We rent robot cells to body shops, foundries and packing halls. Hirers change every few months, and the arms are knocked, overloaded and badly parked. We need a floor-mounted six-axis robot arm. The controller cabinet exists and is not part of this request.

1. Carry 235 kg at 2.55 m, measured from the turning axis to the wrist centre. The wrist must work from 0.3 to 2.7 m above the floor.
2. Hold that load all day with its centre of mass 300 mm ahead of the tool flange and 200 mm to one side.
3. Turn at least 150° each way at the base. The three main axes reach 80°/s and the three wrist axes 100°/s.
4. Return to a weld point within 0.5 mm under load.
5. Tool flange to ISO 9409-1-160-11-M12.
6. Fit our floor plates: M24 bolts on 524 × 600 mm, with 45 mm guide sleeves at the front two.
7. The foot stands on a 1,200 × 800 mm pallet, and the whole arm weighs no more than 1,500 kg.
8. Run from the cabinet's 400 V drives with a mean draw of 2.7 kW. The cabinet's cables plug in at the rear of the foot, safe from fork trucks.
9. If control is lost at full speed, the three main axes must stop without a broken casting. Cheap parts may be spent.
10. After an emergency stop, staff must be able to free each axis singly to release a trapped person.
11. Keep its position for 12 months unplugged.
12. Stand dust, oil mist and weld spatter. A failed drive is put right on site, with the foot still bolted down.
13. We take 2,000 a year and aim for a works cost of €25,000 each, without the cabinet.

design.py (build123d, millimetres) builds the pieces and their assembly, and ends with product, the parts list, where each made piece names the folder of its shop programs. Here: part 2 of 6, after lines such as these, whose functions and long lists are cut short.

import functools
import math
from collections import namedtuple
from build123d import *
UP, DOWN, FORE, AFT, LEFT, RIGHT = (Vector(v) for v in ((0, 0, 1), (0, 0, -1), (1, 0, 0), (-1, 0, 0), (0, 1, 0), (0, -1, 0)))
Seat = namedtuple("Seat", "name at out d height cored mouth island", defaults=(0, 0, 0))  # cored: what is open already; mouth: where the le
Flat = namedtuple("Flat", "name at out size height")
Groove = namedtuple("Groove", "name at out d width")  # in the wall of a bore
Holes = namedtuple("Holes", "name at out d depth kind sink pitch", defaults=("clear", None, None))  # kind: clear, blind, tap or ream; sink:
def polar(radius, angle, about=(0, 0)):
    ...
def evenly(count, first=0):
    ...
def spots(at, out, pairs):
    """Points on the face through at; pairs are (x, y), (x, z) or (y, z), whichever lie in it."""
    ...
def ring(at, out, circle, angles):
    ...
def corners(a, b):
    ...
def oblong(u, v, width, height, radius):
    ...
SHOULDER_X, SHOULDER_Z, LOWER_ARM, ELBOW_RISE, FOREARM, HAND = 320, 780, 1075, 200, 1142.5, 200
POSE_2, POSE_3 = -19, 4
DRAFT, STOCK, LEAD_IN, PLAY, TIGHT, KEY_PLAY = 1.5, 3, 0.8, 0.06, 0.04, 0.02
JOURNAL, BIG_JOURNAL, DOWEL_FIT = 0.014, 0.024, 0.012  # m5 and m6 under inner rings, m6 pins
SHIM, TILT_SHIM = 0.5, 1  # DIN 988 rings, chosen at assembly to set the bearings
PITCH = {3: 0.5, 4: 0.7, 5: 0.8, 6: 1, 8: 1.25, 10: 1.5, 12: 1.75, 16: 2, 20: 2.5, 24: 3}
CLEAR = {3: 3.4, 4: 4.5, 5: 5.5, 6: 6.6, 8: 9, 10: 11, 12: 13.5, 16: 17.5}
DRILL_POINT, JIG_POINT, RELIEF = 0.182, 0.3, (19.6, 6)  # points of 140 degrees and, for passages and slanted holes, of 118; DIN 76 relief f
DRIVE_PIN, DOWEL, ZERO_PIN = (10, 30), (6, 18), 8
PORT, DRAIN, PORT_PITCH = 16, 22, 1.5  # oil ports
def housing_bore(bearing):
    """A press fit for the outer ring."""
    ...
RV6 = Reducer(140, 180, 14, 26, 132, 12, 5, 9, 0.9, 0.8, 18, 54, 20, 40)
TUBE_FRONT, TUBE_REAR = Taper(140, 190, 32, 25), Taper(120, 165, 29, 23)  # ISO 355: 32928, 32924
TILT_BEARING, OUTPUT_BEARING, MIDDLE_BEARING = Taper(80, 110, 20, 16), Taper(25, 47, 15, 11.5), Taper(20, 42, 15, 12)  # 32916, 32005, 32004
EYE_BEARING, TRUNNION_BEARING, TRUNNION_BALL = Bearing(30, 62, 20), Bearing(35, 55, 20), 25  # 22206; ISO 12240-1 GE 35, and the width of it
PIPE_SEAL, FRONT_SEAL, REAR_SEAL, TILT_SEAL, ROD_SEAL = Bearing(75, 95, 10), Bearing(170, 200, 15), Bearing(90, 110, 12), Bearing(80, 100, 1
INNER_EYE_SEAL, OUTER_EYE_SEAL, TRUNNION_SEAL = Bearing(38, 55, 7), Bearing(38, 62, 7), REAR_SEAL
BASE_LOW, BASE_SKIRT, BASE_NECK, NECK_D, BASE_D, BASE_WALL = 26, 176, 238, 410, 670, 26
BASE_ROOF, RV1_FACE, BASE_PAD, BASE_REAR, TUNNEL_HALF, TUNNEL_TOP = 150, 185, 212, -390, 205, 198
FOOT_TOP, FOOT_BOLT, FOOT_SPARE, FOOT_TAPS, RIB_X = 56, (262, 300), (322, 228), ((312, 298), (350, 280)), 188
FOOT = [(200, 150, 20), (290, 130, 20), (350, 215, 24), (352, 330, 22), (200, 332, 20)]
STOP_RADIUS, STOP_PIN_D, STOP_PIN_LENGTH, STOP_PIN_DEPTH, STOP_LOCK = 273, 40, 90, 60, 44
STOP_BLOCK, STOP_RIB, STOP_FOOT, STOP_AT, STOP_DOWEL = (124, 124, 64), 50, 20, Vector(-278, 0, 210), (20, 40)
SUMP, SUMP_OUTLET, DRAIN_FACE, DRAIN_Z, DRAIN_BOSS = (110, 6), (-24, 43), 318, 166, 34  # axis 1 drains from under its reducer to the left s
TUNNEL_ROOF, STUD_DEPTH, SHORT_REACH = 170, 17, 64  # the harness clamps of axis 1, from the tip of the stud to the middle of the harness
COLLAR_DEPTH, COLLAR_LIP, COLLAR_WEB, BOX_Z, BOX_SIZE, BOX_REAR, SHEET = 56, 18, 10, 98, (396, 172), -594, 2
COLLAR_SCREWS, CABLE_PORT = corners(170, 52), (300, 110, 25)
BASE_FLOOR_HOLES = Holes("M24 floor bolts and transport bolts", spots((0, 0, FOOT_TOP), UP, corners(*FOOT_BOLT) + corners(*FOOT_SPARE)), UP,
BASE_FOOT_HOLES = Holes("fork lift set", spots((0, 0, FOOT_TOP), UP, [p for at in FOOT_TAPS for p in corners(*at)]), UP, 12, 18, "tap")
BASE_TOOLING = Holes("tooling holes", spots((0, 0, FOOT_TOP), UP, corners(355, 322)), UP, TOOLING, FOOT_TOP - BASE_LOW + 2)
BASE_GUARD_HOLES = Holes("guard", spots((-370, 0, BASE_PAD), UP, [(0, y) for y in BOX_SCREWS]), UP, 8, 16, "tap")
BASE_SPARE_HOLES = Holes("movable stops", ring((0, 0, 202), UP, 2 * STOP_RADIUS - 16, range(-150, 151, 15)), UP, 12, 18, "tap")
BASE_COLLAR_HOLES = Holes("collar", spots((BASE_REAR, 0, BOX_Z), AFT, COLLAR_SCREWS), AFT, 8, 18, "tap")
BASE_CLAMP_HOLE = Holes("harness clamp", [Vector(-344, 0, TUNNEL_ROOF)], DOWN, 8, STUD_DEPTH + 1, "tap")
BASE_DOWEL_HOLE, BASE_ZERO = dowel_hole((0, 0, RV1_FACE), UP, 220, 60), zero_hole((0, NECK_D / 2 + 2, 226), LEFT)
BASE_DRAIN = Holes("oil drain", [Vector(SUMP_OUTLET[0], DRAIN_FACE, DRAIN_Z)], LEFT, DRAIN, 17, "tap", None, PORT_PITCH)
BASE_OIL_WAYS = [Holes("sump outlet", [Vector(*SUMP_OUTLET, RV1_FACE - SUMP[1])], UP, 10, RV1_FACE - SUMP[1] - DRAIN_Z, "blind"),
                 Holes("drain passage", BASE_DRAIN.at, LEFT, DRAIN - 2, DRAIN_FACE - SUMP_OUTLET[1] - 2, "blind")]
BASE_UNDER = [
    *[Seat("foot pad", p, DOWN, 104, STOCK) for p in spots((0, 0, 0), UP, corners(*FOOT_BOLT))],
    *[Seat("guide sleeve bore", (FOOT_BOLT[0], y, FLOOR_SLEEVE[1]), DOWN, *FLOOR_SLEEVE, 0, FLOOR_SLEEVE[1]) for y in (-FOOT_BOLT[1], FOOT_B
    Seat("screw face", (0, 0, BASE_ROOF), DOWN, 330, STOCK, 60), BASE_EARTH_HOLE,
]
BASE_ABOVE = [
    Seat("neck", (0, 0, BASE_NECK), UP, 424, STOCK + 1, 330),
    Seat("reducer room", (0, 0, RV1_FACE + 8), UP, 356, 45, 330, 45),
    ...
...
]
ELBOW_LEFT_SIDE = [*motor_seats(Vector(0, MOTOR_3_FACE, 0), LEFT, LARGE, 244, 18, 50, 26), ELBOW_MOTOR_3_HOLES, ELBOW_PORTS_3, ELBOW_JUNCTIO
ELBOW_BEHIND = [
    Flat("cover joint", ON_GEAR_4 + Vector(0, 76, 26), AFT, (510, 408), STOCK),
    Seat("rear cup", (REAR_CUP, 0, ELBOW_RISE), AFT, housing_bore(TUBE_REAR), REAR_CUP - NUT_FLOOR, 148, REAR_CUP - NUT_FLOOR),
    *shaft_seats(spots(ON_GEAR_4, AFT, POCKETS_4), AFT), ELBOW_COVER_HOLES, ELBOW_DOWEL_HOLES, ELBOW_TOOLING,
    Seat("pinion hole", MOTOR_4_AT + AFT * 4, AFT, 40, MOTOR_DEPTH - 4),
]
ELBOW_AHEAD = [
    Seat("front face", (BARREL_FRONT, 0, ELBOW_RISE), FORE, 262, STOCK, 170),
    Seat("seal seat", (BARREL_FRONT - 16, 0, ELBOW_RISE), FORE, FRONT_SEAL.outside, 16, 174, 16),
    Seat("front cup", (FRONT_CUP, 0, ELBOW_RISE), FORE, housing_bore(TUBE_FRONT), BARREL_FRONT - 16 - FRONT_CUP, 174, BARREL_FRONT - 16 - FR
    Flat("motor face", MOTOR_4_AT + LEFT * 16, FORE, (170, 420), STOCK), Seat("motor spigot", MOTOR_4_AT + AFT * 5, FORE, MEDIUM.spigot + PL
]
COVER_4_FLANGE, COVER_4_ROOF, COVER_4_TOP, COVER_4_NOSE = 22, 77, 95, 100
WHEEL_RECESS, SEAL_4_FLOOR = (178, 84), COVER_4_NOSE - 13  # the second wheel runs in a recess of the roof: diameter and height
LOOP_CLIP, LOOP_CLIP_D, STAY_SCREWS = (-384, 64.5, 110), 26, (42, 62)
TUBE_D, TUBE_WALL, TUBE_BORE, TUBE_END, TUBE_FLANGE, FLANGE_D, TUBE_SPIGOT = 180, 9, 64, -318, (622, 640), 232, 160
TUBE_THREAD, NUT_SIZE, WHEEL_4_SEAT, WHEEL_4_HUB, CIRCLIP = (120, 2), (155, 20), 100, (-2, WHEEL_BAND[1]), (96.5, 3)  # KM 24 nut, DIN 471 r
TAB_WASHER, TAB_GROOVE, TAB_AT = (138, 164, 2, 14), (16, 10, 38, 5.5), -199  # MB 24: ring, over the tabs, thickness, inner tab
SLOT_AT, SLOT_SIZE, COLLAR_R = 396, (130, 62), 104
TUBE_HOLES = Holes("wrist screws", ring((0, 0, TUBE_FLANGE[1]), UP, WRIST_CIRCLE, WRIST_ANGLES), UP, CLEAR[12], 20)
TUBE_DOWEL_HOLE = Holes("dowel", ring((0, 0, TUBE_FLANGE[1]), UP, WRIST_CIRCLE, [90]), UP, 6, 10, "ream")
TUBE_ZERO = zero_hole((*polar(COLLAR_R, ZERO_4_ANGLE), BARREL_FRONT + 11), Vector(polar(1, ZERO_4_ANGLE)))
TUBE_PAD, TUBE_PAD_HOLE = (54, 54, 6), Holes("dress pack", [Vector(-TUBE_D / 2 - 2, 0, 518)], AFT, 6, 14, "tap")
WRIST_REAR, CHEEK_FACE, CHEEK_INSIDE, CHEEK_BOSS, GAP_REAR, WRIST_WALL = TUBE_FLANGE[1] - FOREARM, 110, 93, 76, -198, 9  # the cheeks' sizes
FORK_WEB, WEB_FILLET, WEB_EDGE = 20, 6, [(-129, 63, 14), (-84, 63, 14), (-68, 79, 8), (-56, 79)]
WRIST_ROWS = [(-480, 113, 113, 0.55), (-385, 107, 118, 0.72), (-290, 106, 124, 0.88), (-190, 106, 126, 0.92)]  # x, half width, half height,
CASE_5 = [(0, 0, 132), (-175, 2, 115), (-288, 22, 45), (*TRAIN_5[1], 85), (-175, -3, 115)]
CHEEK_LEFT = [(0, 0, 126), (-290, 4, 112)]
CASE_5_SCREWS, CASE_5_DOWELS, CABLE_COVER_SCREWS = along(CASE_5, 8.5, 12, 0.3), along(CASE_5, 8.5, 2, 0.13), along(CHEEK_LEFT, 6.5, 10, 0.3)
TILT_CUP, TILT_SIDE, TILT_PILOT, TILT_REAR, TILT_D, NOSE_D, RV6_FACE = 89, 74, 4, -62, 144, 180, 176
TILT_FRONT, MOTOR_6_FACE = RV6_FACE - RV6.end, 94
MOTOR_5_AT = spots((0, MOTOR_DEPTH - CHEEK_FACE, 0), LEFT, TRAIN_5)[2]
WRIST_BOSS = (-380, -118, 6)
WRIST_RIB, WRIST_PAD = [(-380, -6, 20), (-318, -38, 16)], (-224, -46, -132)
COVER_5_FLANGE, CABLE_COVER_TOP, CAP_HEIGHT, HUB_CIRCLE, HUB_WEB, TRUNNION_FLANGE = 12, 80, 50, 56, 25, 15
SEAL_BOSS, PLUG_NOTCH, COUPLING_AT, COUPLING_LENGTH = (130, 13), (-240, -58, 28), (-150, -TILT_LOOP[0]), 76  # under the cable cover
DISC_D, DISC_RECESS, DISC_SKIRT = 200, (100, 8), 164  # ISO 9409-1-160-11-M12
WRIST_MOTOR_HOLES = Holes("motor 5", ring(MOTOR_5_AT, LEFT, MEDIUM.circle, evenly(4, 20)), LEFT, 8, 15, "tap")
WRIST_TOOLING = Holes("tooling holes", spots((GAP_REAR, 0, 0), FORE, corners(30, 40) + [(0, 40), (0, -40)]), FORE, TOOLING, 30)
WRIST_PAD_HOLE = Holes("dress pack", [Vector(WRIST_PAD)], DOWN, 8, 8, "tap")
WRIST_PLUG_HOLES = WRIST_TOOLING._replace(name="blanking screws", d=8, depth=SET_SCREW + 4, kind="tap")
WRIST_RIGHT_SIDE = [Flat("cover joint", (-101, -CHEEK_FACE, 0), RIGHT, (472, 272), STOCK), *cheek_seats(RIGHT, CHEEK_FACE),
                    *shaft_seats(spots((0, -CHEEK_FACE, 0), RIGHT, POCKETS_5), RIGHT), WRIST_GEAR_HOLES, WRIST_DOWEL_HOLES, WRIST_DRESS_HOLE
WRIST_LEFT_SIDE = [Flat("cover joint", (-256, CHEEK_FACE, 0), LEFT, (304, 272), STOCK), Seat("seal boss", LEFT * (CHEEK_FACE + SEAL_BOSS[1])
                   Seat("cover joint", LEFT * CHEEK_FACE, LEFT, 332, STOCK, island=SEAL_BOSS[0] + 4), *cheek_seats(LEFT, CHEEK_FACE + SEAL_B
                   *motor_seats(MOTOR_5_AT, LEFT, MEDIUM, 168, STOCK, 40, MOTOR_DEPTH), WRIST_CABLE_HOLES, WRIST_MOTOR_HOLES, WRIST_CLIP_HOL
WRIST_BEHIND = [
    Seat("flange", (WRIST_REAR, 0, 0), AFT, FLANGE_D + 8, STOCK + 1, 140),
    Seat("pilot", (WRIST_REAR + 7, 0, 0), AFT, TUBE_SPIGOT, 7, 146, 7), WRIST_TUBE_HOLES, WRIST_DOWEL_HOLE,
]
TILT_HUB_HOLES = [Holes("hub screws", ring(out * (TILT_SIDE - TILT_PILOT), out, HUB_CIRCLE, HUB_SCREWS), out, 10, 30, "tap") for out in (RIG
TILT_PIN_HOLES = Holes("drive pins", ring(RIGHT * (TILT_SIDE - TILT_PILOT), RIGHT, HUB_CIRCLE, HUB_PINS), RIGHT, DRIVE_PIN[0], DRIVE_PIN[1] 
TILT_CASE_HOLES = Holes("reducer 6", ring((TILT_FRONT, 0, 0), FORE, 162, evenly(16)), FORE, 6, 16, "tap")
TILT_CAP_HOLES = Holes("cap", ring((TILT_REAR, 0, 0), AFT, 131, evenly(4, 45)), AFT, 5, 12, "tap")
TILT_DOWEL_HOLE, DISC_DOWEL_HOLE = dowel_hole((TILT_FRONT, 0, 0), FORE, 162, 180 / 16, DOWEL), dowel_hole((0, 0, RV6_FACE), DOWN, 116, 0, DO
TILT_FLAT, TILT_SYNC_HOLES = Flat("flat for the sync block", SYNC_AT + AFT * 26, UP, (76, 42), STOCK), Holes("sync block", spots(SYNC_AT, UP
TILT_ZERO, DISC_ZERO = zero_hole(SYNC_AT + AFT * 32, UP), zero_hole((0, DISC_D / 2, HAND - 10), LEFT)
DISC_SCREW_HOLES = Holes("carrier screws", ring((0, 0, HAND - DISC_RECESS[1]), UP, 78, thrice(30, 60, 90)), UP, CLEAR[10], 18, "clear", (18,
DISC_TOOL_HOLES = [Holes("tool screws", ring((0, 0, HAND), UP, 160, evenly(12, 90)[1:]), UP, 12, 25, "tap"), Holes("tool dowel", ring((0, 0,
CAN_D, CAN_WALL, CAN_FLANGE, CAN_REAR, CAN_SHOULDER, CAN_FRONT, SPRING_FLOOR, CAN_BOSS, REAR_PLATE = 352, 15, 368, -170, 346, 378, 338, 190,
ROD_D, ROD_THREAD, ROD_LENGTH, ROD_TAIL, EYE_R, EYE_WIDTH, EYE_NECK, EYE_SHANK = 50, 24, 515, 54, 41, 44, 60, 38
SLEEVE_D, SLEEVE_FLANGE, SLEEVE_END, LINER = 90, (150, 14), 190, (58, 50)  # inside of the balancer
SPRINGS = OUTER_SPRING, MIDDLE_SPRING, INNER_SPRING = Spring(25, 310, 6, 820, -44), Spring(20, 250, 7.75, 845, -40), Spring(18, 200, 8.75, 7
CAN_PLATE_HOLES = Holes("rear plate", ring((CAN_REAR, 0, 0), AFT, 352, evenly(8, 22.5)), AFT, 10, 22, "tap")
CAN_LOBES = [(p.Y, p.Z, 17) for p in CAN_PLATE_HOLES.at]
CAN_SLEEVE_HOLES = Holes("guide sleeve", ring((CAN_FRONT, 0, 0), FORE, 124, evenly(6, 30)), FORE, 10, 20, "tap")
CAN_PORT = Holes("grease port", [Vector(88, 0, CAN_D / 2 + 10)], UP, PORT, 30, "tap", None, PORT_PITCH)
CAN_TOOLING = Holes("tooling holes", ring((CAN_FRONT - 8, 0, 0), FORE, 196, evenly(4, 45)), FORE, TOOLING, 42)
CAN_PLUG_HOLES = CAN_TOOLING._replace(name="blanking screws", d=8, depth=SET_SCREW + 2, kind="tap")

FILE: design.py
CAN_BEHIND = [Seat("rear flange", (CAN_REAR, 0, 0), AFT, CAN_FLANGE + 26, STOCK + 1, 310), CAN_PLATE_HOLES]
CAN_AHEAD = [Seat("sleeve face", (CAN_FRONT, 0, 0), FORE, 164, STOCK + 1, 76), Seat("sleeve bore", (SPRING_FLOOR - 13, 0, 0), FORE, SLEEVE_D, CAN_FRONT - SPRING_FLOOR + 13, 78, CAN_FRONT - SPRING_FLOOR + 13), CAN_SLEEVE_HOLES]


def can_side(out):
    deep, relief = TRUNNION_BEARING.width, (TRUNNION_BALL - TRUNNION_BEARING.width) / 2 + 1
    return [Seat("trunnion face", out * CAN_BOSS, out, 116, STOCK + 1), Seat("bearing seat", out * (CAN_BOSS - deep), out, housing_bore(TRUNNION_BEARING), deep, 0, deep), Seat("relief", out * (CAN_BOSS - deep - relief), out, 48, relief)]


def tilt_side(out):
    return [Seat("hub face", out * TILT_SIDE, out, 112, STOCK + 1), Seat("hub pilot", out * (TILT_SIDE - TILT_PILOT), out, TILT_BEARING.bore + PLAY, TILT_PILOT, 0, TILT_PILOT), TILT_HUB_HOLES[out == LEFT],
            Seat("plug hole", out * 48, out, 32, 22) if out == LEFT else TILT_PIN_HOLES]


# ---------------------------------------------------------------- where the links stand
ARM = Pos(SHOULDER_X, 0, SHOULDER_Z) * Rot(0, POSE_2, 0)
ELBOW = ARM * Pos(0, 0, LOWER_ARM) * Rot(0, POSE_3, 0)
WRIST = ELBOW * Pos(FOREARM, 0, ELBOW_RISE)
PIN_AT = (ARM * Pos(ROD_PIN[0], TRUNNION[1], ROD_PIN[1])).position
ROD_REACH = (PIN_AT - Vector(TRUNNION)).length
BALANCER = Plane(TRUNNION, x_dir=PIN_AT - Vector(TRUNNION), z_dir=(PIN_AT - Vector(TRUNNION)).cross(LEFT)).location
PISTON_X = ROD_REACH - EYE_NECK - ROD_LENGTH


def spring_length(spring):
    return round(SPRING_FLOOR - PISTON_X - spring.seat, 2)


# ================================================================ features that many pieces use
def side(y):
    """Sketches in (x, z); the normal points to the robot's right."""
    return Plane((0, y, 0), x_dir=FORE, z_dir=RIGHT)


def across(x, z=0):
    """Sketches in (y, z); the normal points forward."""
    return Plane((x, 0, z), x_dir=LEFT, z_dir=FORE)


def facing(at, out):
    return Plane(at, x_dir=out.cross(LEFT if out.X else FORE).cross(out), z_dir=out)


def contour(points):
    """A closed wire through (u, v) or (u, v, corner radius)."""
    flat, legs = [Vector(p[0], p[1]) for p in points], []
    for k, (p, here) in enumerate(zip(points, flat)):
        if len(p) < 3:
            legs.append([here])
            continue
        a, b = (flat[k - 1] - here).normalized(), (flat[(k + 1) % len(flat)] - here).normalized()
        half = math.acos(a.dot(b)) / 2
        legs.append([here + a * (p[2] / math.tan(half)), here + (a + b).normalized() * (p[2] / math.sin(half) - p[2]), here + b * (p[2] / math.tan(half))])
    return Wire([edge for leg, onward in zip(legs, legs[1:] + legs[:1]) for edge in ([Edge.make_three_point_arc(*leg)] if len(leg) > 1 else []) + [Edge.make_line(leg[-1], onward[0])]])


def eased(points):
    """The control points of each leg of a closed outline through (u, v, setback); each corner is blended over its setback."""
    flat, turns = [Vector(p[0], p[1]) for p in points], []
    for k, (p, here) in enumerate(zip(points, flat)):
        turns.append([here + (flat[k - 1] - here).normalized() * p[2], here, here + (flat[(k + 1) % len(flat)] - here).normalized() * p[2]] if p[2] else [here])
    return [leg for turn, onward in zip(turns, turns[1:] + turns[:1]) for leg in (turn, [turn[-1], onward[0]]) if len(leg) > 1]


def lofted(sections):
    """A smooth skin through such outlines, one patch for each leg and stretch."""
    faces = []
    for legs in zip(*sections):
        rows = [[2 * a - b for a, b in zip(*legs[:2])], *legs, [2 * b - a for a, b in zip(*legs[-2:])]]
        for before, start, end, after in zip(rows, rows[1:], rows[2:], rows[3:]):
            faces.append(Face.make_bezier_surface([[b, b + (c - a) / 6, c - (d - b) / 6, c] for a, b, c, d in zip(before, start, end, after)]))
    return faces


def belt(circles, inset=0.0):
    ways, edges = tangents(circles), []
    for k, (a, b) in enumerate(zip(circles, circles[1:] + circles[:1])):
        sweep = (ways[k] - ways[k - 1]) % 360 - 360 * (a[2] < 0)
        edges.append(Edge.make_three_point_arc(*[polar(a[2] - inset, ways[k - 1] + sweep * t, a) for t in (0, 0.5, 1)]))
        edges.append(Edge.make_line(polar(a[2] - inset, ways[k], a), polar(b[2] - inset, ways[k], b)))
    return Wire(edges)


def turned(profile, plane=Plane.XY):
    """(radius, height[, corner radius]) revolved about the plane's normal."""
    with BuildPart() as body:
        revolve(Plane(plane.origin, x_dir=plane.x_dir, z_dir=-plane.y_dir) * Face(contour(profile)), Axis(plane.origin, plane.z_dir))
    return body.part


def sleeve(bore, outside, start, end, plane=Plane.XY):
    return turned([(bore / 2, start), (outside / 2, start), (outside / 2, end), (bore / 2, end)], plane)


def prism(plane, wire, start, end):
    with BuildPart() as body:
        extrude(plane.offset(start) * Face(wire), end - start, dir=plane.z_dir)
    return body.part


def drafted(plane, circles, *ends, edge=0, draft=DRAFT, inset=0.0):
    """A belt outline drawn from the plane to one or two heights, narrowing by the draft, with its far edges rounded."""
    with BuildPart() as body:
        loft([plane.offset(h) * Face(belt(circles, inset + abs(h) * math.tan(math.radians(draft)))) for h in sorted((0, *ends))], ruled=True)
        if edge:
            fillet([e for e in body.edges() if any(all(abs((e @ t - plane.origin).dot(plane.z_dir) - h) < 1e-3 for t in (0, 1)) for h in ends)], edge)
    return body.part


def boss(at, out, d, height, edge=2, draft=3):
    """A round boss whose face, d across, lies at that point."""
    return turned([(0, -height), (d / 2 + height * math.tan(math.radians(draft)), -height), (d / 2, 0, edge) if edge else (d / 2, 0), (0, 0)], facing(at, out))


def flat_bar(length, width, height, edge=1):
    """A length of bright bar along x, lying on z = 0."""
    return prism(across(0, height / 2), belt(oblong(0, 0, width, height, edge)), -length / 2, length / 2)


def damper_lug(size, face, parting, *ends):
    """The lug behind a damper, drawn from the casting's parting to one or two crosswise places."""
    back = Vector(-face.z_dir.X, 0, -face.z_dir.Z).normalized()
    middle = face.origin + back * size.lug / 2
    plane = Plane((middle.X, parting, middle.Z), x_dir=face.x_dir, z_dir=RIGHT)
    return drafted(plane, oblong(0, 0, size.width, size.lug, 6), *[parting - y for y in ends], edge=3, inset=-abs(size.y - parting) * math.tan(math.radians(DRAFT)))


def drilled(holes):
    """Drill diameter and depth for a set of holes."""
    if holes.kind == "tap":
        pitch = holes.pitch or PITCH[holes.d]
        return round(holes.d - pitch + 0.01, 1), holes.depth + 2.5 * pitch
    return (holes.d - 0.2, holes.depth + 0.5) if holes.kind == "ream" else (holes.d, holes.depth)


def cutters(feature):
    """The metal that a machined feature takes away."""
    if isinstance(feature, Flat):
        return [prism(facing(feature.at, feature.out), contour(corners(feature.size[0] / 2, feature.size[1] / 2)), 0, feature.height + 0.5)]
    if isinstance(feature, Groove):
        return [sleeve(0, feature.d, 0, feature.width, facing(feature.at, feature.out))]
    r = feature.d / 2
    if isinstance(feature, Seat):
        top = feature.height + 0.5
        wall = [(r, feature.mouth - LEAD_IN), (r + LEAD_IN + 0.5, feature.mouth + 0.5)] if feature.mouth else [(r, top)]
        return [turned([(feature.island / 2, 0), (r, 0), *wall, (feature.island / 2, wall[-1][1])], facing(feature.at, feature.out))]
    drill, deep = drilled(feature)
    point = 0 if feature.kind == "clear" else drill * (JIG_POINT if feature.kind == "blind" or max(map(abs, feature.out)) < 1 else DRILL_POINT)
    mouth = [(feature.sink[0] / 2, 2), (feature.sink[0] / 2, -feature.sink[1]), (r, -feature.sink[1])] if feature.sink else [(r, 2)]
    foot = [(r, -feature.depth), (drill / 2, -feature.depth)] if drill < feature.d else []
    tool = turned([(0, 2), *mouth, *foot, (drill / 2, -deep), (0, -deep - point)])
    return [facing(p, feature.out).location * tool for p in feature.at]


def machine(*features):
    """Cuts faces, seats and holes out of the part that is being built."""
    add([tool for feature in features for tool in cutters(feature)], mode=Mode.SUBTRACT, clean=False)


# ================================================================ iron castings: skin, cored room, machining
@functools.cache
def base_skin():
    low, ribs = Plane.XY.offset(BASE_LOW), []
    for x in (-RIB_X, RIB_X):
        with BuildPart() as rib:
            loft([Plane.XY.offset(z) * Face(belt([(x, -reach, r), (x, reach, r)])) for z, reach, r in ((BASE_LOW, 330, 17), (BASE_SKIRT - 4, 292, 13))], ruled=True)
            fillet(rib.edges().group_by(Axis.Z)[-1], 9)
        ribs.append(rib.part)
    with BuildPart() as skin:
        add(drafted(low, oblong(BASE_REAR + 90, 0, 240, 2 * TUNNEL_HALF, 20), TUNNEL_TOP - BASE_LOW, edge=12))
        split(bisect_by=across(BASE_REAR))
        add([
            turned([(0, BASE_LOW), (BASE_D / 2, BASE_LOW), (BASE_D / 2 - 28, BASE_SKIRT, 18), (NECK_D / 2 + 3, 208, 8), (NECK_D / 2, BASE_NECK + STOCK), (168, BASE_NECK + STOCK), (166, RV1_FACE + STOCK), (0, RV1_FACE + STOCK)]),
            drafted(low, oblong(0, 0, 2 * RIB_X, 600, 20), BASE_SKIRT - BASE_LOW - 7, edge=8, draft=4),
            *[drafted(low, [(sx * x, sy * y, r) for x, y, r in FOOT][::sx * sy], FOOT_TOP - BASE_LOW, edge=5, draft=3) for sx, sy in corners(1, 1)], *ribs,
            *[boss(p, DOWN, 92, BASE_LOW + STOCK, 0) for p in spots((0, 0, -STOCK), UP, corners(*FOOT_BOLT))],
            drafted(Plane.XY.offset(BASE_SKIRT), oblong(STOP_AT.X, 0, *STOP_BLOCK[:2], 8), STOP_AT.Z + STOCK - BASE_SKIRT, draft=3, inset=-3),
            *[boss(p + UP * STOCK, UP, 30, 30, 0) for p in BASE_GUARD_HOLES.at], *[boss(p, UP, 36, 26, 0, 20) for p in BASE_SPARE_HOLES.at],
            boss(BASE_DRAIN.at[0] + LEFT * STOCK, LEFT, DRAIN_BOSS, 50, 0),
        ])
    return skin.part


@functools.cache
def base_room():
    inside = BASE_D / 2 - BASE_WALL
    with BuildPart() as room:
        add(turned([(0, BASE_LOW - 1), (inside, BASE_LOW - 1), (inside - 24, BASE_ROOF + 6, 20), (212, BASE_ROOF + 30, 16), (170, BASE_ROOF + 4), (160, BASE_ROOF - STOCK), (33, BASE_ROOF - STOCK), (33, RV1_FACE + 10), (0, RV1_FACE + 10)]))
        add(prism(across(0), belt(oblong(0, BOX_Z, *CABLE_PORT)), BASE_REAR - 5, -200))
        add(prism(across(0), belt(oblong(0, TUNNEL_ROOF - 66, 360, 132, 20)), BASE_REAR + 30, -190))
        add(prism(Plane.XY, belt([(SUMP_OUTLET[0], y, DRAIN_BOSS / 2) for y in (140, DRAIN_FACE)]), BASE_ROOF + 1, RV1_FACE), mode=Mode.SUBTRACT)  # the rib that the drain runs in
    return room.part


def make_base():
    with BuildPart() as base:
        add(base_skin())
        add(base_room(), mode=Mode.SUBTRACT)
        machine(*BASE_UNDER, *BASE_ABOVE, BASE_TOOLING, BASE_FLOOR_HOLES, BASE_FOOT_HOLES, BASE_COLLAR_HOLES, BASE_CLAMP_HOLE, BASE_ZERO, BASE_DRAIN, *BASE_OIL_WAYS)
    return base.part


@functools.cache
def frame_skin():
    shoulder = Plane((SHOULDER_X, 0, SHOULDER_Z), x_dir=UP, z_dir=LEFT)
    right, left = TRUNNION[1] - EAR_INSIDE, TRUNNION[1] + EAR_INSIDE
    with BuildPart() as cradle:
        add(drafted(side(0), EAR, EAR_OUTSIDE + STOCK - TRUNNION[1], -EAR_OUTSIDE - STOCK - TRUNNION[1], edge=6, draft=1.1, inset=-6))
        add(prism(across(0), contour([(right - 43, 800), (right - 43, 334, 205), (left + 43, 334, 205), (left + 43, 800)]), -500, 100), mode=Mode.INTERSECT)
        add([prism(across(0), contour([(right, 800), (right, TROUGH, 120), (left, TROUGH, 120), (left, 800)]), -500, 100),
             prism(Plane.XY, contour([(-170, -440), (100, -440), (100, -205), (36, -205)]), 300, 700),
             sleeve(0, 236, FRAME_DECK - 10, 700, Plane((*MOTOR_1_AT[:2], 0))), sleeve(0, 128, FRAME_DECK - 10, 700)], mode=Mode.SUBTRACT)
    with BuildPart() as skin:
        add([turned([(0, FRAME_FOOT - STOCK), (TURNTABLE_D / 2, FRAME_FOOT - STOCK), (TURNTABLE_D / 2 + 10, 360, 30), (TURNTABLE_D / 2 + 2, FRAME_DECK + 1), (0, FRAME_DECK + 1)]),
             sleeve(0, 228, 340, FRAME_DECK + 1, Plane((*MOTOR_1_AT[:2], 0)))])
        add(prism(across(0), contour([(0, FRAME_DECK), (260, FRAME_DECK - 5), (260, 420), (-260, 420), (-260, FRAME_DECK - 16)]), -300, 300), mode=Mode.SUBTRACT)
        add([
            cradle.part, drafted(side(0), COLUMN, -FRAME_RIGHT, -COLUMN_LEFT, edge=9, draft=3),
            turned([(0, 20), (216, 20), (158, MOTOR_2_FACE + STOCK), (0, MOTOR_2_FACE + STOCK)], shoulder),
            drafted(side(0), PEDESTAL, -FRAME_LEFT - STOCK), *[damper_lug(SHOULDER_DAMPER, face, 0, SHOULDER_DAMPER.y - SHOULDER_DAMPER.thick / 2 - 1, COLUMN_LEFT - 10) for face in DAMPERS_2],
            drafted(side(0), BUTTRESS, -FRAME_RIGHT - 1, 1 - COLUMN_LEFT, edge=6, draft=3),
            drafted(side(-70), [(-130, 392, 14), (10, 384, 22), (-6, 420, 16), (-84, 404, 30)], 14, edge=4),  # wall that shields the cable hole
            boss((STOP_RADIUS, 0, STOP_PIN_TOP - STOCK), DOWN, STOP_BOSS, STOP_PIN_DEPTH + 6, 0), boss(FRAME_LEVEL_1.at[0] + LEFT * STOCK, LEFT, 38, 40, 0),
            *[boss(at, DOWN, 24, height) for at, height in CRADLE_PADS],
        ])
    return skin.part


@functools.cache
def frame_room():
    with BuildPart() as room:
        add(turned([(0, FRAME_FOOT - 8), (166, FRAME_FOOT - 8), (166, 339), (190, 342), (190, FRAME_CHAMBER, 6), (35, FRAME_CHAMBER), (35, 400), (0, 400)]))
        add(turned([(0, -50), (154, -50), (154, 13), (196, 13), (196, 20), (172, 36, 8), (32, 36), (32, 70), (0, 70)], facing((SHOULDER_X, 0, SHOULDER_Z), LEFT)))
        add(prism(side(0), belt(oblong(*BOARD_BAY, *BAY_OPENING)), -FRAME_LEFT - 8, 0))
        add(drafted(side(FRAME_LEFT / 2), oblong(*BOARD_BAY, BAY_COVER[0] - 14, BAY_COVER[1] - 14, 28), FRAME_LEFT / 2 - COLUMN_LEFT, 18 - FRAME_LEFT / 2, edge=8))
        add(prism(side(0), belt(WINDOW), -COLUMN_LEFT - 10, 46))
        add(prism(across(0), belt(CABLE_WAY), 10, 120))
    return room.part


def make_frame():
    with BuildPart() as frame:
        add(frame_skin())
        add(frame_room(), mode=Mode.SUBTRACT)
        machine(*FRAME_UNDER, *FRAME_ABOVE, *FRAME_RIGHT_SIDE, *ear_seats(RIGHT), *FRAME_LEFT_SIDE, FRAME_TOOLING, FRAME_SPARE_HOLES, FRAME_EAR_HOLES, *FRAME_LAST)
    return frame.part

def arm_body(wall):
    """The lower arm's bevelled box, closed by half a hub at each end; with a wall, the room inside."""
    sections, faces = [], []
    for k, (rear, front, inner, outer, rear_bevel, front_bevel) in enumerate(ARM_ROWS):
        a, b = Vector(rear[0], 0, rear[1]), Vector(front[0], 0, front[1])
        plane = Plane((a + b) / 2, x_dir=b - a, z_dir=(b - a).cross(LEFT))
        half, inner, outer, ease = (b - a).length / 2 - wall, inner - wall, outer + wall, wall * 0.3
        flank = lambda bevel: [(half - 6, inner, 26 - wall), *[(half, ARM_PARTING, 0)] * (not wall), (half - 4, outer + ARM_BEVEL - ease, 0 if wall else 8), (half - bevel + 2 * ease, outer, 0 if wall else 5)]
        sections.append([[plane.from_local_coords(p) for p in leg] for leg in eased(flank(front_bevel) + [(-u, v, r) for u, v, r in flank(rear_bevel)[::-1]])])
        if k in (0, len(ARM_ROWS) - 1):
            profile = Wire([Edge.make_bezier(*leg) if len(leg) > 2 else Edge.make_line(*leg) for leg in eased([(0, inner, 0), *flank(front_bevel), (0, outer, 0)])])
            hub = Solid.revolve(plane * Face(profile), 180, Axis(plane.origin, RIGHT if k else LEFT))
            faces += [f for f in hub.faces() if abs(plane.to_local_coords(f.center()).Z) > 1]
    return Solid(Shell(faces + lofted(sections)))


def damper_pockets(wall):
    """The elbow's dampers lie half sunk in the arm's inner face."""
    floors = [Plane((face.origin.X, ARM_PARTING + 3 - wall, face.origin.Z), x_dir=face.x_dir, z_dir=LEFT) for face in DAMPERS_3]
    return [drafted(floor, oblong(20, 88 * sense, ELBOW_DAMPER.width + 76, 180, 5), 60, draft=-3, inset=-wall) for floor, sense in zip(floors, (-1, 1))]


@functools.cache
def arm_skin():
    body, root, tip = arm_body(0), LUG_FACE + 16, FINGER_RADII[1]
    with BuildPart() as finger:
        add(drafted(side(root), FINGER, root - FINGER_END - STOCK, inset=(root - SHOULDER_DAMPER.y) * math.tan(math.radians(DRAFT))))
        add(turned([(tip + FINGER_BEVEL, FINGER_BEVEL), (tip - 2 * FINGER_BEVEL, -2 * FINGER_BEVEL), (tip + FINGER_BEVEL, -2 * FINGER_BEVEL)], facing(LEFT * RV2_FACE, LEFT)), mode=Mode.SUBTRACT)
        add(drafted(side(FINGER_END + STOCK), FINGER_POCKET, 54, edge=6, draft=3), mode=Mode.SUBTRACT)
    with BuildPart() as skin:
        add(body, clean=False)
        add(damper_pockets(0), mode=Mode.SUBTRACT, clean=False)
        add(Pos(RIGHT * FACET_RISE) * body & drafted(side(-355), ARM_FACET, 40, draft=3), clean=False)
        add([
            boss((0, RV2_FACE + 6, 0), LEFT, 344, 58, draft=2), boss((0, RV3_FACE + 6, LOWER_ARM), LEFT, 292, 34),
            finger.part, drafted(side(root), FINGER_HEEL, root - RV2_FACE - 26, edge=3, inset=-1.5),
            drafted(side(LUG_FACE + 3), ARM_LUG, -24, edge=5), boss((ROD_PIN[0], LUG_FACE - STOCK, ROD_PIN[1]), RIGHT, 58, 8, 0),
            *[boss((x, y, z), RIGHT, 30, 34, 3, 12) for x, z, y in ARM_BOSSES],
            *[drafted(side(PAD_FACE + 12), [(x, z, 19), (x, z + 68, 19)], 12, edge=3, draft=15) for x, z in ARM_PADS],
            *[damper_lug(ELBOW_DAMPER, face, ARM_PARTING, ELBOW_DAMPER.y + ELBOW_DAMPER.thick / 2) for face in DAMPERS_3],
            *[drafted(side(ARM_PARTING), horn, 28, -4, edge=3) for horn in ARM_HORNS],
            boss(ARM_BUFFER, FORE, 40, 16, 2, 15),
        ], clean=False)
    return skin.part


@functools.cache
def arm_room():
    with BuildPart() as room:
        add(arm_body(ARM_WALL), clean=False)
        add([boss((0, ARM_FLOOR_2, 0), RIGHT, 356, 50, 0, 10), boss((0, ARM_FLOOR_3, LOWER_ARM), RIGHT, 318, 30, 0, 10),
             drafted(side(-200), oblong(0, 880, 420, 130, 30), 36, draft=30), boss((-130, ARM_FLOOR_2 + 1, 150), RIGHT, 130, 36, 4, 50)], mode=Mode.SUBTRACT, clean=False)
        add(damper_pockets(ARM_WALL), mode=Mode.SUBTRACT, clean=False)
        add(drafted(side(ARM_FLOOR_3 - 1), HUB_RECESS, -9, edge=3, draft=15), clean=False)
    return room.part


def arm_openings():
    """Both hubs are open to the right, for the screws and the harness."""
    upright = Plane((0, 0, 0), x_dir=LEFT, z_dir=(math.cos(math.radians(POSE_2)), 0, math.sin(math.radians(POSE_2))))
    return [prism(upright, contour([(-400, 172), (-272, 156, 20), (-166, -200), (-400, -200)]), -300, 300),
            prism(across(0, LOWER_ARM), contour([(-420, -76), (-420, 180), (-242, 180), (-326, -62, 20)]), -300, 300), boss((-6, -300, LOWER_ARM + 2), LEFT, 274, 100, 0)]


def make_lower_arm():
    with BuildPart() as arm:
        add(arm_skin(), clean=False)
        add(arm_openings(), mode=Mode.SUBTRACT, clean=False)
        add(arm_room(), mode=Mode.SUBTRACT, clean=False)
        machine(*ARM_INSIDE, *ARM_OUTSIDE, ARM_M16_HOLES, ARM_M12_HOLES, ARM_ELBOW_HOLES, *ARM_LAST)
    return arm.part


@functools.cache
def elbow_skin():
    r, drum, root = BARREL_D / 2, DRUM_D / 2, -86
    with BuildPart() as skin:
        add(turned([(0, GEAR_4_FACE + 10), (160, GEAR_4_FACE + 10), (160, -176, 6), (r, -160, 20), (r, 196, 20), (r - 18, BARREL_FRONT + STOCK), (0, BARREL_FRONT + STOCK)], Plane((0, 0, ELBOW_RISE), x_dir=DOWN, z_dir=FORE)))
        add(turned([(0, RV3_SEAT - STOCK), (drum - 3, RV3_SEAT - STOCK), (drum + 1, 0), (150, 50, 30), (136, MOTOR_3_FACE + STOCK, 6), (0, MOTOR_3_FACE + STOCK)], Plane((0, 0, 0), x_dir=DOWN, z_dir=LEFT)))
        add(drafted(across(GEAR_4_FACE - STOCK, ELBOW_RISE), CASE_4, MOTOR_DEPTH + 2 * STOCK, edge=5, draft=0))
        add(drafted(side(0), ELBOW_LUG, 120, -10, edge=6))
        add(drafted(side(root).rotated((0, -STRIKER_ANGLE, 0)), STRIKER, root - STRIKER_END, edge=4, inset=(STRIKER_END - root) * math.tan(math.radians(DRAFT))))
        add(drafted(side(0), oblong(ELBOW_PAD[0], ELBOW_PAD[2] - 22, 62, 90, 12), -ELBOW_PAD[1], edge=3))
        add([boss(p, RIGHT, 20, 20, 2, 12) for p in ELBOW_SIDE_HOLES.at])
        add(drafted(side(100), oblong(JUNCTION_AT[0], JUNCTION_AT[2], 164, 70, 12), 100 - JUNCTION_AT[1], edge=3))
        add([boss(h.at[0] + UP * stock, UP, d, 30, 3, 12) for h, d, stock in ((ELBOW_PORT_4, 33, STOCK), (ELBOW_EYE_HOLE, 34, 0), (ELBOW_TOP_HOLE, 22, 0))])
    return skin.part


@functools.cache
def elbow_rooms():
    """The oil rooms of axes 4 and 3, with a wall between them."""
    forearm, drum, inside = Plane((0, 0, ELBOW_RISE), x_dir=UP, z_dir=FORE), Plane((0, 0, 0), x_dir=DOWN, z_dir=LEFT), BARREL_D / 2 - ELBOW_WALL
    with BuildPart() as barrel:
        add(turned([(0, -148), (inside, -148, 20), (inside, 156, 20), (0, 156)], forearm))
        add([sleeve(0, DRUM_D - 4, -150, 150, drum), sleeve(0, DRUM_D + 2 * ELBOW_WALL, -150, RV3_SEAT + ELBOW_WALL, drum)], mode=Mode.SUBTRACT)  # a full wall stays round the reducer's face
        add(turned([(0, -225), (NUT_ROOM / 2, -225), (NUT_ROOM / 2, NUT_FLOOR, 5), (76, NUT_FLOOR), (76, 120), (88, 140), (88, 232), (0, 232)], forearm))
    with BuildPart() as chamber:
        add(turned([(0, -150), (136, -150), (136, -84), (186, -84, 10), (188, -6, 12), (138, 44, 20), (124, MOTOR_3_FACE - 26, 6), (0, MOTOR_3_FACE - 26)], drum))
        add(sleeve(0, 196, -250, 250, forearm), mode=Mode.SUBTRACT)
    return barrel.part, chamber.part


def make_elbow_housing():
    with BuildPart() as housing:
        add(elbow_skin())
        add(elbow_rooms(), mode=Mode.SUBTRACT)
        machine(*ELBOW_RIGHT_SIDE, *ELBOW_LEFT_SIDE, *ELBOW_BEHIND, *ELBOW_AHEAD, ELBOW_PORT_4, ELBOW_EYE_HOLE, ELBOW_TOP_HOLE, ELBOW_CLAMP_HOLE, *ELBOW_ZEROS)
    return housing.part


def tube_outline():
    """The turned outside from the rear end to the collar, the cast stretch, and the turned flange."""
    step, hub, cone = GEAR_4_FACE - WHEEL_4_HUB[1] - 10, GEAR_4_FACE - WHEEL_4_HUB[0], FRONT_CUP + TUBE_FRONT.width
    rear = [(REAR_SEAL.bore / 2 - 1, TUBE_END), (REAR_SEAL.bore / 2, TUBE_END + 3), (REAR_SEAL.bore / 2, step), (WHEEL_4_SEAT / 2 - 1, step), ((WHEEL_4_SEAT + WHEEL_4_FIT) / 2, step + 1), ((WHEEL_4_SEAT + WHEEL_4_FIT) / 2, hub),
            (TUBE_REAR.bore / 2 - 1.5, hub), (TUBE_REAR.bore / 2, hub + 1.5), (TUBE_REAR.bore / 2, 140), ((TUBE_FRONT.bore + BIG_JOURNAL) / 2, 164), ((TUBE_FRONT.bore + BIG_JOURNAL) / 2, cone),
            (FRONT_SEAL.bore / 2 - 1, cone), (FRONT_SEAL.bore / 2, cone + 3), (FRONT_SEAL.bore / 2, BARREL_FRONT + 3)]
    cast = [(COLLAR_R, BARREL_FRONT + 3), (COLLAR_R, 240, 10), (TUBE_D / 2 + 3, 290, 200), (TUBE_D / 2, 350, 200), (TUBE_D / 2, TUBE_FLANGE[0] - STOCK), (TUBE_D / 2 + 2, TUBE_FLANGE[0] - STOCK)]
    flange = [(TUBE_D / 2 + 2, TUBE_FLANGE[0]), (FLANGE_D / 2, TUBE_FLANGE[0]), (FLANGE_D / 2, TUBE_FLANGE[1] - 1), (FLANGE_D / 2 - 1, TUBE_FLANGE[1]), ((TUBE_SPIGOT - 2 * PLAY) / 2, TUBE_FLANGE[1]),
              ((TUBE_SPIGOT - 2 * PLAY) / 2, TUBE_FLANGE[1] + 5), (TUBE_SPIGOT / 2 - 1, TUBE_FLANGE[1] + 6)]
    return rear, cast, flange


@functools.cache
def tube_room():
    inside = TUBE_D / 2 - TUBE_WALL
    with BuildPart() as room:
        add(turned([(0, TUBE_END - 8), (TUBE_BORE / 2, TUBE_END - 8), (TUBE_BORE / 2, -200), (48, -150), (48, 190), (inside, 270, 30), (inside, 590, 20), (68, 616), (68, TUBE_FLANGE[1] + 14), (0, TUBE_FLANGE[1] + 14)]))
        add(prism(across(0, SLOT_AT), belt([(0, s * (SLOT_SIZE[0] - SLOT_SIZE[1]) / 2, SLOT_SIZE[1] / 2) for s in (-1, 1)]), -TUBE_D / 2 - 4, -40))
    return room.part


def tube_pad():
    return drafted(facing(TUBE_PAD_HOLE.at[0], FORE), oblong(0, 0, *TUBE_PAD), 10, draft=-10)


def make_forearm_tube():
    rear, cast, flange = tube_outline()
    groove = GEAR_4_FACE - WHEEL_4_HUB[1]
    with BuildPart() as tube:
        add([turned([(0, TUBE_END), *rear, *cast, *flange, (0, flange[-1][1])]), tube_pad()])
        add(tube_room(), mode=Mode.SUBTRACT)
        add(sleeve(CIRCLIP[0], 110, groove - CIRCLIP[1] - 0.15, groove), mode=Mode.SUBTRACT)
        add([key_seat(TUBE_KEY, WHEEL_4_SEAT, GEAR_4_FACE - sum(WHEEL_4_HUB) / 2), key_seat(TAB_GROOVE, TUBE_THREAD[0], TAB_AT)], mode=Mode.SUBTRACT)
        machine(TUBE_HOLES, TUBE_DOWEL_HOLE, TUBE_ZERO, TUBE_PAD_HOLE)
    return tube.part


def key_seat(key, shaft, z):
    """A keyway with round ends, on the +x side of a shaft along z."""
    return prism(across(shaft / 2 - key[3], z), belt([(0, s * (key[2] - key[0]) / 2, key[0] / 2) for s in (-1, 1)]), 0, key[1])


def wrist_body(wall):
    """Round at the flange and nearly square at the fork; fullness 0.55 is a circle."""
    sections = []
    for x, half_y, half_z, full in WRIST_ROWS:
        quarter = [(1, 0), (1, full), (full, 1), (0, 1)]
        sections.append(Face(Wire([Edge.make_bezier(*[(x, sy * u * (half_y - wall), sz * v * (half_z - wall)) for u, v in quarter[::sy * sz]]) for sy, sz in corners(1, 1)])))
    with BuildPart() as body:
        loft(sections)
    return body.part


@functools.cache
def wrist_skin():
    sweep = [*WEB_EDGE, (WEB_EDGE[-1][0], CHEEK_INSIDE), (200, CHEEK_INSIDE)]
    with BuildPart() as gap:
        add(prism(Plane.XY, contour([(GAP_REAR, -CHEEK_INSIDE, 20), (200, -CHEEK_INSIDE), (200, CHEEK_INSIDE), (GAP_REAR, CHEEK_INSIDE, 20)]), FORK_WEB / 2, 200))
        fillet(gap.edges().group_by(Axis.Z)[0], WEB_FILLET)
        mirror(about=Plane.XY)
        add(prism(Plane.XY, contour([(x, -y, *r) for x, y, *r in sweep] + sweep[::-1]), -200, 200))
        on_web = gap.edges().filter_by(lambda e: math.isclose(abs(e.center().Z), FORK_WEB / 2) and abs(e.center().Y) < WEB_EDGE[-1][1] + 1)
        fillet(on_web.filter_by_position(Axis.X, WEB_EDGE[0][0] - 1, WEB_EDGE[-1][0] - 1), WEB_FILLET / 2)
        add([*[boss(out * CHEEK_BOSS, -out, 126, 20, 2, 12) for out in (LEFT, RIGHT)], boss((TRAIN_5[0][0], -85, TRAIN_5[0][1]), LEFT, 66, 10, 3, 20)], mode=Mode.SUBTRACT)
    with BuildPart() as skin:
        add([
            wrist_body(0), boss(WRIST_BOSS, RIGHT, 66, 30, 5, 15), boss(WRIST_MOTOR_HOLES.at[1] + RIGHT * (MOTOR_DEPTH - 1), RIGHT, 22, 22, 3, 10),
            turned([(0, WRIST_REAR - STOCK), (FLANGE_D / 2 + 1, WRIST_REAR - STOCK), (FLANGE_D / 2 + 1, -470, 6), (100, -456), (0, -456)], Plane((0, 0, 0), x_dir=DOWN, z_dir=FORE)),
            drafted(side(0), CASE_5, CHEEK_FACE + STOCK, draft=1.1, inset=-2.2), drafted(side(0), CHEEK_LEFT, -CHEEK_FACE - STOCK, draft=1.1, inset=-2.2),
            boss(LEFT * (CHEEK_FACE + SEAL_BOSS[1] + STOCK), LEFT, SEAL_BOSS[0], SEAL_BOSS[1] + STOCK, 0),
            drafted(side(-84), WRIST_RIB, 25, edge=4, draft=10), drafted(side(0), oblong(WRIST_PAD[0], WRIST_PAD[2] + 15, 44, 32, 8), 72, -8, edge=4),
            drafted(side(0), oblong(112, 0, 46, 72, 4), CHEEK_FACE - 2, 2 - CHEEK_FACE, draft=1.1),  # flats at the fork's tips, on which it stands on the mill
        ])
        add(gap.part, mode=Mode.SUBTRACT)
    return skin.part


@functools.cache
def wrist_room():
    with BuildPart() as room:
        add(wrist_body(WRIST_WALL))
        add(prism(Plane.XY, contour([(-468, MOTOR_5_AT.Y + STOCK), (GAP_REAR - 12, MOTOR_5_AT.Y + STOCK), (GAP_REAR - 12, CHEEK_INSIDE), (-468, CHEEK_INSIDE)]), -200, 200), mode=Mode.INTERSECT)
        add(sleeve(0, 148, WRIST_REAR - 10, -460, across(0)))
        add(sleeve(0, 176, STOCK, 2 * CHEEK_FACE - MOTOR_DEPTH + 8, facing(MOTOR_5_AT, LEFT)))
        add(prism(side(0), belt([(MOTOR_5_AT.X, MOTOR_5_AT.Z, 60), PLUG_NOTCH]), -CHEEK_FACE - 8, 0))  # the plugs pass here, beside the motor
    return room.part


def make_wrist_housing():
    with BuildPart() as housing:
        add(wrist_skin())
        add(wrist_room(), mode=Mode.SUBTRACT)
        machine(*WRIST_RIGHT_SIDE, *WRIST_LEFT_SIDE, *WRIST_BEHIND, WRIST_TOOLING, WRIST_PLUG_HOLES, WRIST_PAD_HOLE)
    return housing.part


@functools.cache
def tilt_skin():
    with BuildPart() as skin:
        add(turned([(0, TILT_REAR - STOCK), (TILT_D / 2, TILT_REAR - STOCK), (TILT_D / 2, 70, 6), (NOSE_D / 2, 88, 10), (NOSE_D / 2, TILT_FRONT + STOCK), (0, TILT_FRONT + STOCK)], Plane((0, 0, 0), x_dir=DOWN, z_dir=FORE)))
        add([boss(out * (TILT_SIDE + STOCK), out, 102, 40, 0) for out in (LEFT, RIGHT)])
    return skin.part


def tilt_room():
    return turned([(0, TILT_REAR - 8), (54, TILT_REAR - 8), (54, 68), (67.5, 73), (67.5, TILT_FRONT + 8), (0, TILT_FRONT + 8)], across(0))


TILT_BORE = [((RV6.body + PLAY) / 2 + LEAD_IN, TILT_FRONT), ((RV6.body + PLAY) / 2, TILT_FRONT - LEAD_IN), ((RV6.body + PLAY) / 2, MOTOR_6_FACE - 2)]


def make_tilt_body():
    with BuildPart() as body:
        add(tilt_skin())
        add(tilt_room(), mode=Mode.SUBTRACT)
        split(bisect_by=across(TILT_REAR))
        split(bisect_by=across(TILT_FRONT), keep=Keep.BOTTOM)
        add(turned([(0, TILT_FRONT), *TILT_BORE, (0, TILT_BORE[-1][1])], across(0)), mode=Mode.SUBTRACT)
        machine(*tilt_side(RIGHT), *tilt_side(LEFT), TILT_CASE_HOLES, TILT_CAP_HOLES, TILT_DOWEL_HOLE, TILT_FLAT, TILT_SYNC_HOLES, TILT_ZERO)
    return body.part


@functools.cache
def can_skin():
    r, rim = CAN_D / 2, CAN_FLANGE / 2
    with BuildPart() as skin:
        add(turned([(0, CAN_REAR - STOCK), (rim, CAN_REAR - STOCK), (rim, -122, 8), (r, -110, 8), (r, CAN_SHOULDER, 14), (120, CAN_FRONT - 8, 20), (84, CAN_FRONT - 8), (78, CAN_FRONT + STOCK), (0, CAN_FRONT + STOCK)], Plane((0, 0, 0), x_dir=DOWN, z_dir=FORE)))
        add([boss(out * (CAN_BOSS + STOCK), out, 104, 34, 0, 10) for out in (LEFT, RIGHT)])
        add(boss(CAN_PORT.at[0], UP, 40, 16, 3, 20))
        add([drafted(across(CAN_REAR - STOCK), [lobe, (0.8 * lobe[0], 0.8 * lobe[1], 38)], 48, edge=4) for lobe in CAN_LOBES])
    return skin.part


def can_room():
    inside, pilot = CAN_D / 2 - CAN_WALL, INNER_SPRING.outer / 2 - INNER_SPRING.wire - 2
    return turned([(0, CAN_REAR - 8), (inside, CAN_REAR - 8), (inside, SPRING_FLOOR, 5), (pilot, SPRING_FLOOR), (pilot - 4, SPRING_FLOOR - 12), (40, SPRING_FLOOR - 12), (40, CAN_FRONT + 8), (0, CAN_FRONT + 8)], across(0))


def make_balancer_housing():
    with BuildPart() as housing:
        add(can_skin())
        add(can_room(), mode=Mode.SUBTRACT)
        machine(*CAN_BEHIND, *CAN_AHEAD, *can_side(RIGHT), *can_side(LEFT), CAN_PORT, CAN_TOOLING, CAN_PLUG_HOLES)
    return housing.part


# ================================================================ aluminium covers: z from the housing's face
def flipped(points):
    """The rear cover is seen from behind."""
    return [(-p[0], *p[1:]) for p in points]


COVER_4, COVER_4_SHAFTS, SHAFT_BOSSES = flipped(CASE_4)[::-1], flipped(POCKETS_4), [round(d) + 16 for d in POCKET_D]
COVER_4_PORT = Holes("oil port", [Vector(0, -104, COVER_4_TOP)], UP, PORT, 21, "tap", None, PORT_PITCH)
COVER_4_STAY = Holes("loop stay", [Vector(-y, LOOP_CLIP[2] - ELBOW_RISE, COVER_4_TOP) for y in STAY_SCREWS], UP, 6, 11, "tap")
COVER_5_PORTS = Holes("oil ports", spots((0, 0, COVER_TOP), UP, [(-230, 44), (-126, -68)]), UP, PORT, 18, "tap", None, PORT_PITCH)


def shaft_bosses(shafts, z, out, height):
    return [boss((*p, z), out, d, height, 2) for p, d in zip(shafts, SHAFT_BOSSES)]


def cover_inside(shafts, screws, dowels, screw, flange):
    return [*[Seat("boss face", (*p, COVER_BOSS), DOWN, d + 8, 2) for p, d in zip(shafts, SHAFT_BOSSES)], *shaft_seats(spots((0, 0, COVER_BOSS), UP, shafts), DOWN, [COVER_FLOOR + SHIM - COVER_BOSS] * 2),
            Holes("rim screws", spots((0, 0, GASKET), UP, screws), DOWN, CLEAR[screw], flange), Holes("dowels", spots((0, 0, GASKET), UP, dowels), DOWN, DOWEL[0], DOWEL[1] / 2 - GASKET + 0.5, "ream")]


COVER_4_INSIDE = cover_inside(COVER_4_SHAFTS, flipped(CASE_4_SCREWS), flipped(CASE_4_DOWELS), 8, COVER_4_FLANGE)

COVER_4_OUTSIDE = [Seat("seal seat", (0, 0, SEAL_4_FLOOR), UP, REAR_SEAL.outside, COVER_4_NOSE - SEAL_4_FLOOR, 0, COVER_4_NOSE - SEAL_4_FLOOR),
                   Seat("tube hole", (0, 0, COVER_4_ROOF - 1), UP, REAR_SEAL.bore + 6, SEAL_4_FLOOR - COVER_4_ROOF + 1), COVER_4_PORT, COVER_4_STAY]
COVER_5_INSIDE = cover_inside(POCKETS_5, CASE_5_SCREWS, CASE_5_DOWELS, 6, COVER_5_FLANGE)
CABLE_COVER_HOLES = Holes("rim screws", spots((0, 0, GASKET), UP, [(x, -z) for x, z in CABLE_COVER_SCREWS]), DOWN, CLEAR[6], COVER_5_FLANGE)
CABLE_COVER = [(x, -z, r) for x, z, r in CHEEK_LEFT]
CAP_HOLES = Holes("rim screws", ring((0, 0, 0), UP, 131, evenly(4, 45)), DOWN, CLEAR[5], 7)


def rear_cover_blank(stock=0):
    """Outside and inside of the casting."""
    with BuildPart() as skin:
        add(drafted(Plane.XY.offset(GASKET), COVER_4, COVER_4_FLANGE - GASKET, edge=1.5, draft=2))
        add(drafted(Plane.XY.offset(COVER_4_FLANGE), COVER_4, 26, edge=2, draft=2, inset=17))
        add(drafted(Plane.XY.offset(COVER_4_FLANGE + 26), COVER_4, COVER_4_TOP - COVER_4_FLANGE - 26, edge=12, draft=2, inset=20.5))
        add([boss((0, 0, COVER_4_NOSE), UP, 136, 12, 3, 40), *shaft_bosses(COVER_4_SHAFTS, COVER_TOP, UP, 14)])
    with BuildPart() as room:
        add(drafted(Plane.XY.offset(GASKET - stock), COVER_4, COVER_4_ROOF - GASKET + stock, edge=6, draft=2, inset=24.5 - stock * math.tan(math.radians(2))))
        add([boss((*p, WHEEL_RECESS[1]), UP, d, WHEEL_RECESS[1] - COVER_4_ROOF + 6, 2) for p, d in zip(COVER_4_SHAFTS, (WHEEL_RECESS[0], SHAFT_BOSSES[1] + 14))])
    return skin.part, room.part


def wrist_cover_blank(stock=0):
    with BuildPart() as skin:
        add(drafted(Plane.XY.offset(GASKET), CASE_5, COVER_5_FLANGE - GASKET, edge=1, draft=2))
        add(drafted(Plane.XY.offset(COVER_5_FLANGE), CASE_5, COVER_TOP - COVER_5_FLANGE, edge=21, draft=2, inset=15))
        add(turned([(68, COVER_TOP + 1), (71, COVER_TOP - 2), (73, COVER_TOP - 2), (76, COVER_TOP + 1)]), mode=Mode.SUBTRACT)  # ring round the badge field
    with BuildPart() as room:
        add(drafted(Plane.XY.offset(GASKET - stock), CASE_5, COVER_ROOF - GASKET + stock, edge=15, draft=2, inset=20 - stock * math.tan(math.radians(2))))
        add(shaft_bosses(POCKETS_5, COVER_BOSS - 2, DOWN, 20), mode=Mode.SUBTRACT)
    return skin.part, room.part


def cable_cover_blank(stock=0):
    with BuildPart() as skin:
        add(drafted(Plane.XY.offset(GASKET), CABLE_COVER, COVER_5_FLANGE - GASKET, edge=1, draft=2))
        add(drafted(Plane.XY.offset(COVER_5_FLANGE), CABLE_COVER, CABLE_COVER_TOP - COVER_5_FLANGE, edge=26, draft=4, inset=13))
    return skin.part, drafted(Plane.XY.offset(GASKET - stock), CABLE_COVER, CABLE_COVER_TOP - 4 - GASKET + stock, edge=22, draft=4, inset=17 - stock * math.tan(math.radians(4)))


def cap_blank(stock=0):
    r = TILT_D / 2
    return (turned([(0, 0), (r, 0), (r - 0.3, 6), (59, 6, 1), (57, CAP_HEIGHT, 10), (0, CAP_HEIGHT)]), turned([(0, -stock), (55, -stock), (53, CAP_HEIGHT - 4, 6), (0, CAP_HEIGHT - 4)]))


def cover(blank, *features):
    with BuildPart() as shell:
        add(blank[0])
        add(blank[1], mode=Mode.SUBTRACT)
        machine(*features)
    return shell.part


def make_rear_gear_cover():
    return cover(rear_cover_blank(), *COVER_4_INSIDE, *COVER_4_OUTSIDE)


def make_wrist_gear_cover():
    return cover(wrist_cover_blank(), *COVER_5_INSIDE, COVER_5_PORTS)


def make_wrist_cable_cover():
    return cover(cable_cover_blank(), CABLE_COVER_HOLES)


def make_tilt_cap():
    return cover(cap_blank(), CAP_HOLES)


DISC_OUTSIDE = [(DISC_D / 2 - 2, HAND), (DISC_D / 2, HAND - 2), (DISC_D / 2, 182), (DISC_D / 2 - 4, 178), (DISC_D / 2 - 4, DISC_SKIRT + 1), (DISC_D / 2 - 5, DISC_SKIRT)]
DISC_BEHIND = [(91.5, DISC_SKIRT), (91.5, RV6_FACE - 4), ((RV6.plate + PLAY) / 2 + 0.5, RV6_FACE - 4), ((RV6.plate + PLAY) / 2, RV6_FACE - 3.5), ((RV6.plate + PLAY) / 2, RV6_FACE), (12, RV6_FACE)]
DISC_AHEAD = [(DISC_RECESS[0] / 2 + LEAD_IN, HAND), (DISC_RECESS[0] / 2, HAND - LEAD_IN), (DISC_RECESS[0] / 2, HAND - DISC_RECESS[1]), (12, HAND - DISC_RECESS[1])]


def make_tool_disc():
    with BuildPart() as disc:
        add(turned(DISC_OUTSIDE + DISC_BEHIND + DISC_AHEAD[::-1]))
        machine(DISC_SCREW_HOLES, *DISC_TOOL_HOLES, DISC_DOWEL_HOLE, DISC_ZERO)
    return disc.part


# ================================================================ gears of axes 4 and 5
def teeth(module, count, shift=0.0, thinning=0.12):
    """A 20 degree involute outline with a tooth on +x."""
    pitch, slope = module * count / 2, math.radians(20)
    base, root, tip = pitch * math.cos(slope), pitch + (shift - 1.25) * module, pitch + (shift + 1) * module
    involute = lambda a: math.tan(a) - a
    half = lambda r: math.degrees((module * (math.pi / 2 + 2 * shift * math.tan(slope)) - thinning) / (2 * pitch) + involute(slope) - involute(math.acos(base / r)))
    arcs = lambda flank: [Edge.make_three_point_arc(*flank[k:k + 3]) for k in range(0, len(flank) - 1, 2)]
    foot, edges = max(base, root), []
    radii = [foot + share * (tip - foot) for share in ((0, 0.15, 0.35, 0.65, 1) if shift > 0 else (0, 0.45, 1))]
    for a in evenly(count):
        up, down = [polar(r, a - half(r)) for r in radii], [polar(r, a + half(r)) for r in radii[::-1]]
        edges += [Edge.make_line(polar(root, a - half(foot)), up[0])] if foot > root else []
        edges += [*arcs(up), Edge.make_line(up[-1], down[0]), *arcs(down)]
        edges += [Edge.make_line(down[-1], polar(root, a + half(foot)))] if foot > root else []
        edges.append(Edge.make_line(polar(root, a + half(foot)), polar(root, a + 360 / count - half(foot))))
    return Wire(edges)


def profile_shift(count):
    return SHIFT if count == PINION_TEETH else -SHIFT


def tip_radius(module, count):
    return module * (count / 2 + 1 + profile_shift(count))


def gear(blank, module, count, band, *cuts):
    """A turned blank, hobbed over band."""
    with BuildPart() as wheel:
        add(turned(blank))
        extrude(Plane.XY.offset(band[0]) * Face(Wire.make_circle(tip_radius(module, count) + 2), [teeth(module, count, profile_shift(count), THINNING[module])]), band[1] - band[0], dir=UP, mode=Mode.SUBTRACT, clean=False)
        if cuts:
            add(cuts, mode=Mode.SUBTRACT, clean=False)
    return wheel.part


def wheel_blank(bore, hub_d, hub, tip, band, web=None):
    """Half section, from the bore along the lower face, over the rim and back along the upper face."""
    lower = [(hub_d / 2, hub[0]), (hub_d / 2, band[0])] * (hub[0] < band[0])
    upper = [(tip - 16, band[1]), (tip - 22, web), (hub_d / 2 + 6, web), (hub_d / 2, hub[1])] if web else [(hub_d / 2, band[1]), (hub_d / 2, hub[1])] * (hub[1] > band[1])
    return [(bore / 2, hub[0] + 0.5), (bore / 2 + 0.5, hub[0]), *lower, (tip, band[0]), (tip, band[1]), *upper, (bore / 2, hub[1])]


def keyway(key, bore):
    half, top = (key[0] + KEY_PLAY) / 2, keyway_top(key, bore)
    return prism(Plane.XY, contour([(0, -half), (top, -half), (top, half), (0, half)]), -10, COVER_FLOOR)


def keyway_top(key, bore):
    return bore / 2 - key[3] + key[1] + 0.3


TOPPING = 0.02  # the hob skims the tips
FIRST_WHEEL = [(FIRST_SEAT / 2, FIRST_HUB[0]), (14.5, FIRST_HUB[0]), (14.5, FIRST_HUB[0] + 1),  # a land for the bearing's inner ring
               *wheel_blank(FIRST_SEAT, 40, (FIRST_HUB[0] + 1, FIRST_HUB[1]), tip_radius(*FIRST) + TOPPING, FIRST_BAND)[2:]]
SECOND_WHEEL = wheel_blank(SECOND_SEAT, 45, SECOND_HUB, tip_radius(*SECOND) + TOPPING, SECOND_BAND)
WHEEL_4 = wheel_blank(WHEEL_4_SEAT, 136, WHEEL_4_HUB, tip_radius(OUTPUT_MODULE, WHEEL_4_TEETH) + TOPPING, WHEEL_BAND)
WHEEL_4_PULLER = Holes("puller", ring((0, 0, WHEEL_BAND[1]), UP, 170, evenly(3, 60)), UP, 12, 18, "tap")
HUB_END, HUB_SHOULDER, HUB_R = TILT_SIDE - TILT_PILOT - CHEEK_FACE, TILT_CUP + TILT_BEARING.width - CHEEK_FACE, TRUNNION_SEAL.bore / 2
